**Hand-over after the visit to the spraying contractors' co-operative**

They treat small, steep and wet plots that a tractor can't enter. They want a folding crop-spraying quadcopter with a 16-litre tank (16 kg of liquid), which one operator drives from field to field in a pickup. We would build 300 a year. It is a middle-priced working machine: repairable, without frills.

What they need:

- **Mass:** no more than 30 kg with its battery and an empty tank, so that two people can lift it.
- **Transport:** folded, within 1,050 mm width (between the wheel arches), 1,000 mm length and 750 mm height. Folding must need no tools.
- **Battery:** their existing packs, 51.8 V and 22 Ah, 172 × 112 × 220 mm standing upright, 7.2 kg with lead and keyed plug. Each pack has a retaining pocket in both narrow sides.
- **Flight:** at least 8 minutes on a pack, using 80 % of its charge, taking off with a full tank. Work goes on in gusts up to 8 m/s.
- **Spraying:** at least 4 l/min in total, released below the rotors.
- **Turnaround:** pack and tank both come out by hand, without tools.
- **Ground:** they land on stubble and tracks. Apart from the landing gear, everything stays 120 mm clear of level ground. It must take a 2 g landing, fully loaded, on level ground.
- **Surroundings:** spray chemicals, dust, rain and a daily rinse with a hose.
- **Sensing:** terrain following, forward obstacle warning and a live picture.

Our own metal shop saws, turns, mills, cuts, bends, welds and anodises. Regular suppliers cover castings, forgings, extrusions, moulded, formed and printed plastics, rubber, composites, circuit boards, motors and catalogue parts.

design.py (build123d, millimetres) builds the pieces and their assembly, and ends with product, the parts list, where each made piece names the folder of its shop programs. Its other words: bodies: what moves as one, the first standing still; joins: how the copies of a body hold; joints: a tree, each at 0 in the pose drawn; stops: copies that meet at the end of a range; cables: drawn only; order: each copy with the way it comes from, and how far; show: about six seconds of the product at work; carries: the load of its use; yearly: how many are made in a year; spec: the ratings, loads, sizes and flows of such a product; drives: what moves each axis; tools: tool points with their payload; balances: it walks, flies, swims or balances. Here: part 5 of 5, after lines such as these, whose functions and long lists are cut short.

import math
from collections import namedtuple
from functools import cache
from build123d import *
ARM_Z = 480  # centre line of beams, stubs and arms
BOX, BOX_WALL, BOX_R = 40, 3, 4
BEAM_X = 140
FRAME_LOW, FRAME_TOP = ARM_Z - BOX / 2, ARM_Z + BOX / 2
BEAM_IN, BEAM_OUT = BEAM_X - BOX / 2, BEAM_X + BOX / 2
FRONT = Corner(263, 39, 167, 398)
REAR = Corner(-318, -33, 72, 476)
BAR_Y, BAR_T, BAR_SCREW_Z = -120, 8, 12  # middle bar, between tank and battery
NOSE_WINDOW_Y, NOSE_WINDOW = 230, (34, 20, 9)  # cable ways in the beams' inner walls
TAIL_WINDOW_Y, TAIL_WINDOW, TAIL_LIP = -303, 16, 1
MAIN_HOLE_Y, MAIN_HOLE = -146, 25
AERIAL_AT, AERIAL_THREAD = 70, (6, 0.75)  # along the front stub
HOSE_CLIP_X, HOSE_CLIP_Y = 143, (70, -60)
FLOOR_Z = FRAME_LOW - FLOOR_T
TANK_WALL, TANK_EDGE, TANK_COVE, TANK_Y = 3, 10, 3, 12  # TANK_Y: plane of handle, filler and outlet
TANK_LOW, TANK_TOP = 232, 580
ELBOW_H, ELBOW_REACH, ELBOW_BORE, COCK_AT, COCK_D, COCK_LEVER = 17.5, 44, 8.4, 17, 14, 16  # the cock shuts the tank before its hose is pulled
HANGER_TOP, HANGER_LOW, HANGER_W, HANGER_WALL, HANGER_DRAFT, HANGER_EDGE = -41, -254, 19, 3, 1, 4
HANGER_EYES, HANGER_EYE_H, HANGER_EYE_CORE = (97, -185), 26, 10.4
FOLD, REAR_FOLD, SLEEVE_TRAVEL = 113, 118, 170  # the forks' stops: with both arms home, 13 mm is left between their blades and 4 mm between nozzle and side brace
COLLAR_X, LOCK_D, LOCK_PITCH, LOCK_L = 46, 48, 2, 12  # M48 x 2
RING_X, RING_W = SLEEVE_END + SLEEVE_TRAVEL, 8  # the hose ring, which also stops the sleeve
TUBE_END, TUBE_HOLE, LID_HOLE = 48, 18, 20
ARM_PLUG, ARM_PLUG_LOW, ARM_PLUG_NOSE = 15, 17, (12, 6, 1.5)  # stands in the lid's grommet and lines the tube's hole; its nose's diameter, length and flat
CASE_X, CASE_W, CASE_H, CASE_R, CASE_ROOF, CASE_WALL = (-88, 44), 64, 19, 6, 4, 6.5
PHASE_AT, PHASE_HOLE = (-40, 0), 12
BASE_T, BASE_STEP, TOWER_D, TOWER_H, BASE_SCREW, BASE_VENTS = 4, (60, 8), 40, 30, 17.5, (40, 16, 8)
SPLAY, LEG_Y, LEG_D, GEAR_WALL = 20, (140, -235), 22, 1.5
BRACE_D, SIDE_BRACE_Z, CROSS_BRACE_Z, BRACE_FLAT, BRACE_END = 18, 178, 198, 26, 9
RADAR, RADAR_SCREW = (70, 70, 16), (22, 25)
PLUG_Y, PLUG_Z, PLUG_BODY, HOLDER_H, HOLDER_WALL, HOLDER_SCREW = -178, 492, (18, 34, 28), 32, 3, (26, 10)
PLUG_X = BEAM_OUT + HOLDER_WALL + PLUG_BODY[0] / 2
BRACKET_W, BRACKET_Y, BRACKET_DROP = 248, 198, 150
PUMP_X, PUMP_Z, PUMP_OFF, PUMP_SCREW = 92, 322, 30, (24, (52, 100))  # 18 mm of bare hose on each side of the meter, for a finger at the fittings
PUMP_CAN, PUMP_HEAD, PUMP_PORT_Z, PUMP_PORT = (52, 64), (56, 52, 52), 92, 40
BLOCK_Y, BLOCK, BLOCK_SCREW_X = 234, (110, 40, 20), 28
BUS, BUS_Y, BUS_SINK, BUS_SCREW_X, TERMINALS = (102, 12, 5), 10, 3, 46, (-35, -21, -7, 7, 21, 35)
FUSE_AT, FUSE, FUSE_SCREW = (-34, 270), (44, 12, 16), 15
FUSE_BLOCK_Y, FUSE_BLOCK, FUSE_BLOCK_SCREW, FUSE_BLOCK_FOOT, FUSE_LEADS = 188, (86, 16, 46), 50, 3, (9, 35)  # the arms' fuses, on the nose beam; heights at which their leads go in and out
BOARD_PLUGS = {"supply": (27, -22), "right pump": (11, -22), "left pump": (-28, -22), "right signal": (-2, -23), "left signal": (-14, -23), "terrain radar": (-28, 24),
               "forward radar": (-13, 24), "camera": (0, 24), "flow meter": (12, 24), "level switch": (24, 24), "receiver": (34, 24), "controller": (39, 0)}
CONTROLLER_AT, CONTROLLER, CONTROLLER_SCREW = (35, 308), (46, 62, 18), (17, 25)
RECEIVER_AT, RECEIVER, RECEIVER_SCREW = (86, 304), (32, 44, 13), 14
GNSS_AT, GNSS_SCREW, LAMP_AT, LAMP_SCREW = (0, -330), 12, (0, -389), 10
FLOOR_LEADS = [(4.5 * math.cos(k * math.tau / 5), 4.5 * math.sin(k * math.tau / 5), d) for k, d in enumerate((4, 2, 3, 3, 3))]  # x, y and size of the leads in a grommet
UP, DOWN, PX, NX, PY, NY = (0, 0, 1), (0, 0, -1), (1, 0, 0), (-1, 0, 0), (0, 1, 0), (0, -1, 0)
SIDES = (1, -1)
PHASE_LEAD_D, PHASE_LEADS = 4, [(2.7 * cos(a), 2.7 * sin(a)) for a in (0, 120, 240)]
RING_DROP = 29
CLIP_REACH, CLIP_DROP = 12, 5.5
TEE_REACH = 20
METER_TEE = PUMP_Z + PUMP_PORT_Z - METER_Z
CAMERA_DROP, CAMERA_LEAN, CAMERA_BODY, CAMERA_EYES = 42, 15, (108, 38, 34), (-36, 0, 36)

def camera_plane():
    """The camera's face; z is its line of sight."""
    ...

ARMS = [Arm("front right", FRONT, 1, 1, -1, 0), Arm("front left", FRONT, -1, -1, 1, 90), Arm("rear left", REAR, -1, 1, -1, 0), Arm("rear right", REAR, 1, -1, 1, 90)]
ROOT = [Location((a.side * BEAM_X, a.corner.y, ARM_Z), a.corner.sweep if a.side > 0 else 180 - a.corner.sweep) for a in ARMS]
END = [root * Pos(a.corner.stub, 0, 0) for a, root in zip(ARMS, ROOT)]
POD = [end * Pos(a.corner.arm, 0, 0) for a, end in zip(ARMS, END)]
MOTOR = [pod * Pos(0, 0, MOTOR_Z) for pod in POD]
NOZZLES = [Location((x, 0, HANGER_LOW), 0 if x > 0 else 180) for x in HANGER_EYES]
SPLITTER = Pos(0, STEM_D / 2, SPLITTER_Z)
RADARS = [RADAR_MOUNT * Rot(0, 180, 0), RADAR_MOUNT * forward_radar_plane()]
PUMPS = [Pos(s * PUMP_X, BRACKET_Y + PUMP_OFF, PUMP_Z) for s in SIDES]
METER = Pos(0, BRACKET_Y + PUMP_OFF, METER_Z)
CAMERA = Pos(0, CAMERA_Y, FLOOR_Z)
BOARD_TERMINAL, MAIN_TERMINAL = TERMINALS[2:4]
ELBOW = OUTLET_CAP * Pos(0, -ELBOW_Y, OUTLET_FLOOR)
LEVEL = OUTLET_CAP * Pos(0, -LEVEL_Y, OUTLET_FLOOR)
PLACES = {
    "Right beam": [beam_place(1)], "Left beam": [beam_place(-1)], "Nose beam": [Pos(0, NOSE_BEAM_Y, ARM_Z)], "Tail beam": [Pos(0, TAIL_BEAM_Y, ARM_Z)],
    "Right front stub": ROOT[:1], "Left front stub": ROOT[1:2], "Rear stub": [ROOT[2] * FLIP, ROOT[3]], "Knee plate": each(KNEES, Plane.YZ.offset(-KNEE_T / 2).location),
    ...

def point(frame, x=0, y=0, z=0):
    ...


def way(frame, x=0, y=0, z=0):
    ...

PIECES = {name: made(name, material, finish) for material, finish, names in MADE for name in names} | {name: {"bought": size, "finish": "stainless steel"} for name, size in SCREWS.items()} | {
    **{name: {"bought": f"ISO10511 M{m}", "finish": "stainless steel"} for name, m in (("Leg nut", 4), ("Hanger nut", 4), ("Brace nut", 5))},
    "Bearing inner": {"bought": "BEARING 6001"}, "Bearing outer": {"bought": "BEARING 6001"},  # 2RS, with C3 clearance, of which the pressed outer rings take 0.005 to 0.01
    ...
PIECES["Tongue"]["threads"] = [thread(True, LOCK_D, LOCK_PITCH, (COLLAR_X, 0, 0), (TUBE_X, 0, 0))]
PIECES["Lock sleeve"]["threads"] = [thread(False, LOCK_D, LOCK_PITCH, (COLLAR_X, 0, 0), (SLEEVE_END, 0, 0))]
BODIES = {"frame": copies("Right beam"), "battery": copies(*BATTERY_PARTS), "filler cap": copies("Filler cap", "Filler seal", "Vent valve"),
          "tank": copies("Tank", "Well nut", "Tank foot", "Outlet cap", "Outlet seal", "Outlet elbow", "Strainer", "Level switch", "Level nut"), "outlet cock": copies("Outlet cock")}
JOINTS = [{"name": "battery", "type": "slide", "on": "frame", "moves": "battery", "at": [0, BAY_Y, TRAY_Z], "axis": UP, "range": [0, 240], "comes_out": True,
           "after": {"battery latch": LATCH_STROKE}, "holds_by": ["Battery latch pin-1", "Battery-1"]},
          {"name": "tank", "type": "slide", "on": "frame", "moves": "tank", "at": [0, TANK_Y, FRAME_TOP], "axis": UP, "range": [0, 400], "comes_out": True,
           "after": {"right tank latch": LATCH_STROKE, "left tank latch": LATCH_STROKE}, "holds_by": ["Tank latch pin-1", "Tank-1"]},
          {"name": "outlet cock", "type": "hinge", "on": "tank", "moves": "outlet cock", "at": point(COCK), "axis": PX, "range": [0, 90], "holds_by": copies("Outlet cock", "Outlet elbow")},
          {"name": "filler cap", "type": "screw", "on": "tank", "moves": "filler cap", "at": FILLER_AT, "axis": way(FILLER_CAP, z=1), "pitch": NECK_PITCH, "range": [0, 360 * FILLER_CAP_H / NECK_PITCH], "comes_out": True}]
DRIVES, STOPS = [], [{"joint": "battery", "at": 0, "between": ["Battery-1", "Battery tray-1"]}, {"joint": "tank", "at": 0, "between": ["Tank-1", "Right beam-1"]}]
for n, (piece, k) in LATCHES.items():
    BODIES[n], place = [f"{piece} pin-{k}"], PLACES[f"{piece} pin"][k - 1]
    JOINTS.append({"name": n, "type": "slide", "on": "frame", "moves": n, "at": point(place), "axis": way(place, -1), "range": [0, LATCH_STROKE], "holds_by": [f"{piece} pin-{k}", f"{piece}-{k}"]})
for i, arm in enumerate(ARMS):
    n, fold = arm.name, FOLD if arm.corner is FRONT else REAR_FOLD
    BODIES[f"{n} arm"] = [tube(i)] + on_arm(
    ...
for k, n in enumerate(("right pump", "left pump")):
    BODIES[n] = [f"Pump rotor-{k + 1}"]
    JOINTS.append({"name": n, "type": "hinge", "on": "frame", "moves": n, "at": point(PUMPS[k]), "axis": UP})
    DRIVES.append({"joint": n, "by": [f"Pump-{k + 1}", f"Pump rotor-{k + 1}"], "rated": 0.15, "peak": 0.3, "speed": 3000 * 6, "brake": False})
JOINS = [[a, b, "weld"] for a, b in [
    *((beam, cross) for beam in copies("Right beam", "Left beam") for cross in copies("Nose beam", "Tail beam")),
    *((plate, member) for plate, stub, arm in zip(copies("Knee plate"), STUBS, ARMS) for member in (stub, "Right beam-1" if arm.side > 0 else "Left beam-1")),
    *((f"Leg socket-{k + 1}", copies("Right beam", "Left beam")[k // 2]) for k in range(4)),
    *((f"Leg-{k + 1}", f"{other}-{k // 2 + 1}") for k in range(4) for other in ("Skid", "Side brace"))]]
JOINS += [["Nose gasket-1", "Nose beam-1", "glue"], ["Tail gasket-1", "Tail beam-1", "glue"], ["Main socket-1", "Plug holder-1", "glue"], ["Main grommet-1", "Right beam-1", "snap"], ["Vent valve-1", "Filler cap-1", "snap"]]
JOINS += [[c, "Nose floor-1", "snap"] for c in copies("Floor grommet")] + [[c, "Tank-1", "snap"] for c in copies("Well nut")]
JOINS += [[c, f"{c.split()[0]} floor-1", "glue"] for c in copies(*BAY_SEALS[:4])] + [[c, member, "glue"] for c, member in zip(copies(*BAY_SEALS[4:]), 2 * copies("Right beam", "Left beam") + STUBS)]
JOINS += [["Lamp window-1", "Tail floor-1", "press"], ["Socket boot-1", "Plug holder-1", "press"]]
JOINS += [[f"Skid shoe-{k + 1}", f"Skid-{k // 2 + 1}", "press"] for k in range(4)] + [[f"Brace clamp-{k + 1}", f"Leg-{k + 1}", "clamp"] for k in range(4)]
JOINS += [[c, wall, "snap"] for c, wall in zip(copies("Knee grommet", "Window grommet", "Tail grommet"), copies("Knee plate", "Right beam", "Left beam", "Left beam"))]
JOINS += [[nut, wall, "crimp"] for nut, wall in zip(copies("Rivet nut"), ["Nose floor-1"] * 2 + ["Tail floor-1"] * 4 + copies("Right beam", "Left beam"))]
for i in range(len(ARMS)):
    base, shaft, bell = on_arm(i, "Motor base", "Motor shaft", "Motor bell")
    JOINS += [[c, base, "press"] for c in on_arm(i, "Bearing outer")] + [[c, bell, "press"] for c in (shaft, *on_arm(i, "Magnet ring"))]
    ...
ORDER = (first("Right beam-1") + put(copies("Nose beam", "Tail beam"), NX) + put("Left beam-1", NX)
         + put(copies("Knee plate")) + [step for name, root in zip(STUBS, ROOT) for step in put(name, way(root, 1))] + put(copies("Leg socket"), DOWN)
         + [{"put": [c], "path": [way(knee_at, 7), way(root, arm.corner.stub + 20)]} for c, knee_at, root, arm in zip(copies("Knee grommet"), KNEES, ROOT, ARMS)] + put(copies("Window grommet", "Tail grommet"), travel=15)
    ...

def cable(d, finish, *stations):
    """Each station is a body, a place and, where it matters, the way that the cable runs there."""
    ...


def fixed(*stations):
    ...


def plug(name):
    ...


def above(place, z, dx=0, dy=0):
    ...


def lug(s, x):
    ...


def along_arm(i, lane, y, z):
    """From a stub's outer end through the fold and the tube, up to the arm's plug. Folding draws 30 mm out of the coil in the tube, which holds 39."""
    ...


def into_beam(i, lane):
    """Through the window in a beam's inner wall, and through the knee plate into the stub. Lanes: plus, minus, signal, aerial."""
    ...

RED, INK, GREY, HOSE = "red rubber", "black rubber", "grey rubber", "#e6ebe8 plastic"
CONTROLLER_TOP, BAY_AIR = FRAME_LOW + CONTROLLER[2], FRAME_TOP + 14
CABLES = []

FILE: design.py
for i, arm in enumerate(ARMS):
    s, body, x = arm.side, f"{arm.name} arm", arm.side * (TERMINALS[4] if arm.corner is FRONT else TERMINALS[5])
    window_y = NOSE_WINDOW_Y + (5 if arm.corner is FRONT else -5)
    fuse_in, fuse_out = ((x, FUSE_BLOCK_Y + FUSE_BLOCK[1] / 2, FRAME_TOP + z) for z in FUSE_LEADS)
    CABLES.append(cable(5, RED, *fixed((lug(-1, x), UP), (fuse_in, NY))))
    minus = lug(1, x)
    for lane, (colour, start, ahead, y, z) in enumerate(((RED, fuse_out, PY, (fuse_out[1] + 2 * window_y) / 3, fuse_out[2]), (INK, minus, UP, (3 * minus[1] + window_y) / 4, BAY_AIR - 4))):
        CABLES.append(cable(5, colour, *fixed((start, ahead), ((x + s * 24, y, z), (s, 0, 0))), *into_beam(i, lane), *along_arm(i, lane, -2, arm.fold * (3, -3)[lane])))
    start = (CONTROLLER_AT[0] + s * (8 + 6 * (arm.corner is REAR)), CONTROLLER_AT[1] - 24, CONTROLLER_TOP)
    CABLES.append(cable(3, GREY, *fixed((start, UP), (start[0] + s * 12, 272, BAY_AIR - 12), (s * 85, window_y + 6, BAY_AIR - 14)), *into_beam(i, 2), *along_arm(i, 2, 2.5, 0)))
    for lead in PHASE_LEADS:
        CABLES.append(cable(PHASE_LEAD_D, INK, *((body, point(MOTOR[i] * Pos(*PHASE_AT), *lead, z), UP) for z in (-CASE_ROOF - 4.4, BASE_STEP[1] - 2.5))))
    CABLES.append(cable(2, GREY, (body, point(POD[i], 5.5, 0, ARM_PLUG_LOW), DOWN), (body, point(POD[i], 24, 0, 0), way(POD[i], 1)), (body, point(POD[i], TUBE_END, 0, 0), way(POD[i], 1))))
    tee, ahead, splitter = (s * (PUMP_X + PUMP_PORT + 16), BRACKET_Y + PUMP_OFF, PUMP_Z + PUMP_PORT_Z), way(END[i], 1), POD[i] * SPLITTER
    clip_x, clip_z = s * (HOSE_CLIP_X + CLIP_REACH), FRAME_LOW - CLIP_DROP
    feed = (fixed((above(tee, tee[2], 0, TEE_REACH - 6), PY), (above(tee, tee[2], 0, TEE_REACH + 8), PY), point(ROOT[i], 70, s * 22, -66)) if arm.corner is FRONT else
            fixed((above(tee, tee[2], 0, 6 - TEE_REACH), NY), ((s * 128, LEG_Y[0], tee[2] + 6), NY), *(((clip_x, y, clip_z), NY) for y in HOSE_CLIP_Y), (s * 196, PLUG_Y + 20, 440), (s * 198, REAR.y + 30, 432)))
    CABLES.append(cable(8, HOSE, *feed, (body, point(END[i], 110, 0, -42)), (body, point(END[i], RING_X - 6, 0, -RING_DROP), ahead), (body, point(END[i], RING_X + RING_W + 6, 0, -RING_DROP), ahead),
                        (body, point(POD[i], -95, 6, -38), ahead), (body, point(POD[i], -22, 17, -72)), (body, point(splitter, 0, 7, 28), DOWN), (body, point(splitter, 0, 7, 10), DOWN)))
    for side, eye in zip(SIDES, HANGER_EYES):
        CABLES.append(cable(8, HOSE, (body, point(splitter, side * 7.5, 7, -8), DOWN), (body, point(splitter, side * 7.5, 7, -24), DOWN), (body, point(POD[i], side * 38, 12, -189), way(POD[i], side, 0, -0.25)),
                            (body, point(POD[i], eye - side * 26, 2, -198), way(POD[i], side, 0, -0.15)), (body, point(POD[i], eye, 0, HANGER_LOW + HANGER_EYE_H + 2), DOWN), (body, point(POD[i], eye, 0, HANGER_LOW + 8), DOWN)))
for pole, colour, dy in ((-1, RED, -8), (1, INK, 8)):
    x, z, start = BEAM_X - 2, ARM_Z + 4.5 * pole, lug(pole, MAIN_TERMINAL)
    CABLES.append(cable(8, colour, *fixed(((PLUG_X, PLUG_Y + dy, PLUG_Z - PLUG_BODY[2]), DOWN), ((PLUG_X, PLUG_Y + dy, 442), DOWN), ((BEAM_X + 16 + 2 * pole, MAIN_HOLE_Y - 22, 416), (-1, 0.6, 0)),
                                          ((BEAM_X + 4.5 * pole, MAIN_HOLE_Y, FRAME_LOW + 1), UP), ((BEAM_X + 4.5 * pole, BAR_Y + 2, ARM_Z), PY), ((x, BAR_Y + 70, z), PY), ((x, NOSE_WINDOW_Y - 30, z), PY),
                                          ((BEAM_IN, NOSE_WINDOW_Y, z), NX), ((MAIN_TERMINAL + 34, (start[1] + NOSE_WINDOW_Y) / 2, BAY_AIR + 6), NX), (start, DOWN))))
FUSE_IN, FUSE_OUT = ((FUSE_AT[0] + s * FUSE_SCREW, FUSE_AT[1], FRAME_LOW + FUSE[2]) for s in SIDES)
CABLES += [cable(3, RED, *fixed((lug(-1, BOARD_TERMINAL), UP), ((-14, BLOCK_Y + 4, BAY_AIR + 4), PY), (FUSE_IN, DOWN))),
           cable(3, RED, *fixed((FUSE_OUT, UP), (-40, FUSE_AT[1] + 8, FRAME_TOP - 4), (above(plug("supply"), plug("supply")[2], -2.5), DOWN))),
           cable(3, INK, *fixed((lug(1, BOARD_TERMINAL), UP), (-17, FUSE_AT[1] + 2, BAY_AIR - 2), (above(plug("supply"), plug("supply")[2], 2.5), DOWN)))]


def through_floor(side, k, name):
    """Up through a grommet in the nose floor, to a plug on the board."""
    (x, y, _), end = point(PLACES["Floor grommet"][SIDES.index(side)], *FLOOR_LEADS[k][:2]), plug(name) if name in BOARD_PLUGS else name
    return fixed(((x, y, FLOOR_Z - 8), UP), ((x, y, FRAME_LOW + 14), UP), ((x + end[0]) / 2, (y + end[1]) / 2 + 1, BAY_AIR - 6 + 3 * k), (end, DOWN))


PUMP_FRONT, METER_IN = BRACKET_Y + PUMP_OFF + PUMP_CAN[0] / 2, point(METER, z=-8)
CABLES += [cable(4, INK, *fixed(((s * PUMP_X, PUMP_FRONT, PUMP_Z + 50), PY), (s * (PUMP_X + 8), PUMP_FRONT + 18, PUMP_Z + 75)), *through_floor(s, 0, name)) for s, name in zip(SIDES, ("right pump", "left pump"))]
CABLES += [cable(2, GREY, *fixed(((s * (PUMP_X + 5), PUMP_FRONT - 0.5, PUMP_Z + 50), PY), (s * (PUMP_X + 13), PUMP_FRONT + 18, PUMP_Z + 75)), *through_floor(s, 1, name)) for s, name in zip(SIDES, ("right signal", "left signal"))]
CABLES += [
    cable(3, INK, *fixed((point(METER, 0, 22, 34), PY), (-35, 272, 370)), *through_floor(-1, 2, "flow meter")),
    cable(3, INK, *fixed((point(CAMERA * camera_plane().location, 38, 0, -CAMERA_BODY[2]), NY), (-62, 282, 428)), *through_floor(-1, 3, "camera")),
    cable(3, INK, *fixed((point(CAMERA * camera_plane().location, -38, 0, -CAMERA_BODY[2]), NY), (62, 282, 428)), *through_floor(1, 3, (*RECEIVER_AT, FRAME_LOW + RECEIVER[2]))),
    cable(3, INK, *fixed((point(RADARS[0], -RADAR[0] / 2, 20, 8), PX), (62, 180, 200), (70, 255, 290), (80, 274, 400)), *through_floor(1, 2, "terrain radar")),
    cable(3, INK, *fixed((point(RADARS[1], RADAR[0] / 2, 20, 8), NX), (-62, 266, 285), (-76, 276, 400)), *through_floor(-1, 4, "forward radar")),
    cable(3, GREY, ("tank", point(LEVEL, z=6), DOWN), ("tank", point(LEVEL, 24, 0, 24), PX), *fixed((44, 60, 186), (55, 110, 216), (58, 190, 236), (62, 258, 300), (74, 274, 400)), *through_floor(1, 4, "level switch")),
    cable(5, GREY, *fixed((plug("controller"), UP), ((4, CONTROLLER_AT[1], BAY_AIR - 8), PX), ((CONTROLLER_AT[0] - 10, CONTROLLER_AT[1], CONTROLLER_TOP), DOWN))),
    cable(3, GREY, *fixed(((CONTROLLER_AT[0] + 16, CONTROLLER_AT[1] + 8, CONTROLLER_TOP), UP), ((66, CONTROLLER_AT[1] + 8, BAY_AIR - 18), PX), ((RECEIVER_AT[0] - 6, CONTROLLER_AT[1] + 8, FRAME_LOW + RECEIVER[2]), DOWN))),
    cable(2, RED, *fixed((plug("receiver"), UP), ((30, plug("receiver")[1] - 4, BAY_AIR - 10), PX), ((RECEIVER_AT[0], RECEIVER_AT[1] + 17, FRAME_LOW + RECEIVER[2]), DOWN))),
    cable(12, HOSE, ("tank", point(ELBOW, 0, 14 - ELBOW_REACH, ELBOW_H), PY), ("tank", point(ELBOW, 0, -ELBOW_REACH, ELBOW_H), PY),
          *fixed(((0, LEG_Y[0] - 40, CROSS_BRACE_Z + 1), (0, 1, 0.9)), ((0, LEG_Y[0] + 10, 230), (0, 1, 0.3)), ((0, 198, 244), (0, 1, 0.45)), (above(METER_IN, METER_IN[2] - 4), UP), (point(METER, z=8), UP)))]
CABLES += [cable(10, HOSE, *fixed((point(METER, s * 8, 0, METER_TEE), (s, 0, 0)), (point(pump, -s * (PUMP_PORT + 2), 0, PUMP_PORT_Z), (s, 0, 0)))) for s, pump in zip(SIDES, PUMPS)]
CABLES += [cable(2, INK, *fixed((point(ROOT[i], AERIAL_AT, 0, 5 - BOX / 2), UP)), *[(body, place, -Vector(*ahead)) for body, place, ahead in reversed(into_beam(i, 3))],
                 *fixed((s * 96, NOSE_WINDOW_Y + 18, BAY_AIR - 14), (RECEIVER_AT[0] + 18 * s, RECEIVER_AT[1] - 22, BAY_AIR - 8), ((RECEIVER_AT[0] + 8 * s, RECEIVER_AT[1] - 14, FRAME_LOW + RECEIVER[2]), DOWN))) for i, s in enumerate(SIDES)]
for z, end, bend in ((ARM_Z + 2, (GNSS_AT[0] - 5, GNSS_AT[1], ARM_Z + 2), (-50, GNSS_AT[1] + 6, ARM_Z + 2)), (ARM_Z - 2, (LAMP_AT[0] - 15, LAMP_AT[1], ARM_Z - 2), (-60, LAMP_AT[1] + 22, ARM_Z - 2))):
    start = (CONTROLLER_AT[0] + z - ARM_Z, CONTROLLER_AT[1] - 24, CONTROLLER_TOP)
    CABLES.append(cable(3, GREY, *fixed((start, UP), (start[0] - 14, 272, BAY_AIR - 8), (-85, NOSE_WINDOW_Y, BAY_AIR - 12), ((-BEAM_IN, NOSE_WINDOW_Y, z), (-1, -0.4, 0)), ((-BEAM_X + 10, NOSE_WINDOW_Y - 40, z), NY),
                                        ((-BEAM_X + 10, TAIL_WINDOW_Y + 16, z), NY), ((-BEAM_IN, TAIL_WINDOW_Y, z), (1, -0.4, 0)), bend, (end, PX))))

def every(what, value):
    return {f"{arm.name} {what}": value(arm) for arm in ARMS}


RUN = 1800
SHOW = [{"move": every("rotor", lambda a: a.spin * RUN + 90 - a.rotor) | {"right pump": RUN, "left pump": RUN}, "seconds": 3, "steady": True},
        {"move": every("blade 1", lambda a: 90) | every("blade 2", lambda a: -90) | every("sleeve", lambda a: 360 * SLEEVE_TRAVEL / LOCK_PITCH), "seconds": 1.2},
        {"move": {f"{a.name} fold": REAR_FOLD for a in ARMS[2:]}, "seconds": 1.2}, {"move": {f"{a.name} fold": FOLD for a in ARMS[:2]}, "seconds": 1.2}]

product = {
    "name": "Folding crop-spraying quadcopter, 16 litres", "yearly": 300, "pieces": PIECES, "bodies": BODIES, "joins": JOINS, "joints": JOINTS, "stops": STOPS, "drives": DRIVES, "order": ORDER,
    # Rail 51.8 V (58.8 V full), 110 A in hover, 300 A peak: battery, anti-spark plug, 16 mm2 leads in the right beam, bus bars. Pulling the plug stops every drive.
    #   The remote control's guarded switch stops the rotors: the receiver's stop line passes straight through the flight controller's case and the grey signal leads to all four speed controllers.
    #   The leads in beams and arms run in braided sleeving. Each rotor: 6 mm2 pair from the bars through beam, fold and tube to the keyed plug of its 120 A speed controller,
    #   three phase leads to the stator; no brake or encoder. Its lamp hangs on the controller.
    #   Each pump: 1.5 A through a fuse and an XT30 plug on the power board; its controller is built in, and its pulse lead goes to the board's hub.
    #   Each arm's plus lead has a 100 A fuse next to the bars, which passes the 80 A peak and blows only on a short; the pack's protection guards the main leads.
    #   The power board draws 3 A through a 1.5 mm2 pair and a 10 A fuse next to the bars; on it each converter has its own 1 A fuse, and the receiver one of 0.5 A.
    # Rail 12 V, 1 A, 0.75 A drawn, from the power board: both radars (CAN) and the camera with its lamps; the camera's video goes to the receiver.
    # Rail 5 V, 1 A, 0.8 A drawn, from its own converter, and only inside the bays: flight controller, and through it satellite receiver and status lamp; one grey signal lead to each speed controller.
    # Sensor rail 5 V, 0.1 A, 0.02 A drawn, from the 12 V rail through a short-proof regulator: flow meter and level switch, whose signals reach the controller through 4k7.
    # Liquid: strainer, outlet elbow with its cock, 12 mm hose, flow meter, both pumps, a tee on each, 8 mm hose to each arm, splitter, two nozzles.
    "cables": CABLES, "show": SHOW, "balances": True,
    "tools": [{"on": "Tank-1", "at": [0, TANK_Y, 420], "payload_kg": 16}],
    "carries": [{"on": ["Tank-1"], "newtons": 160}],
    "spec": {"grams": 25200, "volts": 51.8,
             "flows": [{"of": "water", "bar": 0, "in": [0, TANK_Y, TANK_LOW + 60], "out": point(ELBOW, 0, 2 - ELBOW_REACH, ELBOW_H), "bore": 1},
                       {"of": "water", "bar": 0, "in": point(ELBOW, z=-20), "out": point(ELBOW, 0, 2 - ELBOW_REACH, ELBOW_H), "open": {"outlet cock": 0}, "shut": {"outlet cock": 90}, "bore": 7},
                       {"of": "water", "bar": 3.5, "in": point(POD[0] * NOZZLES[0], z=18), "out": point(POD[0] * NOZZLES[0], z=-89), "bore": 0.8}],
             "loads": [{"on": f"Blade hub-{i + 1}", "newtons": 220, "way": UP} for i in range(len(ARMS))]},
}
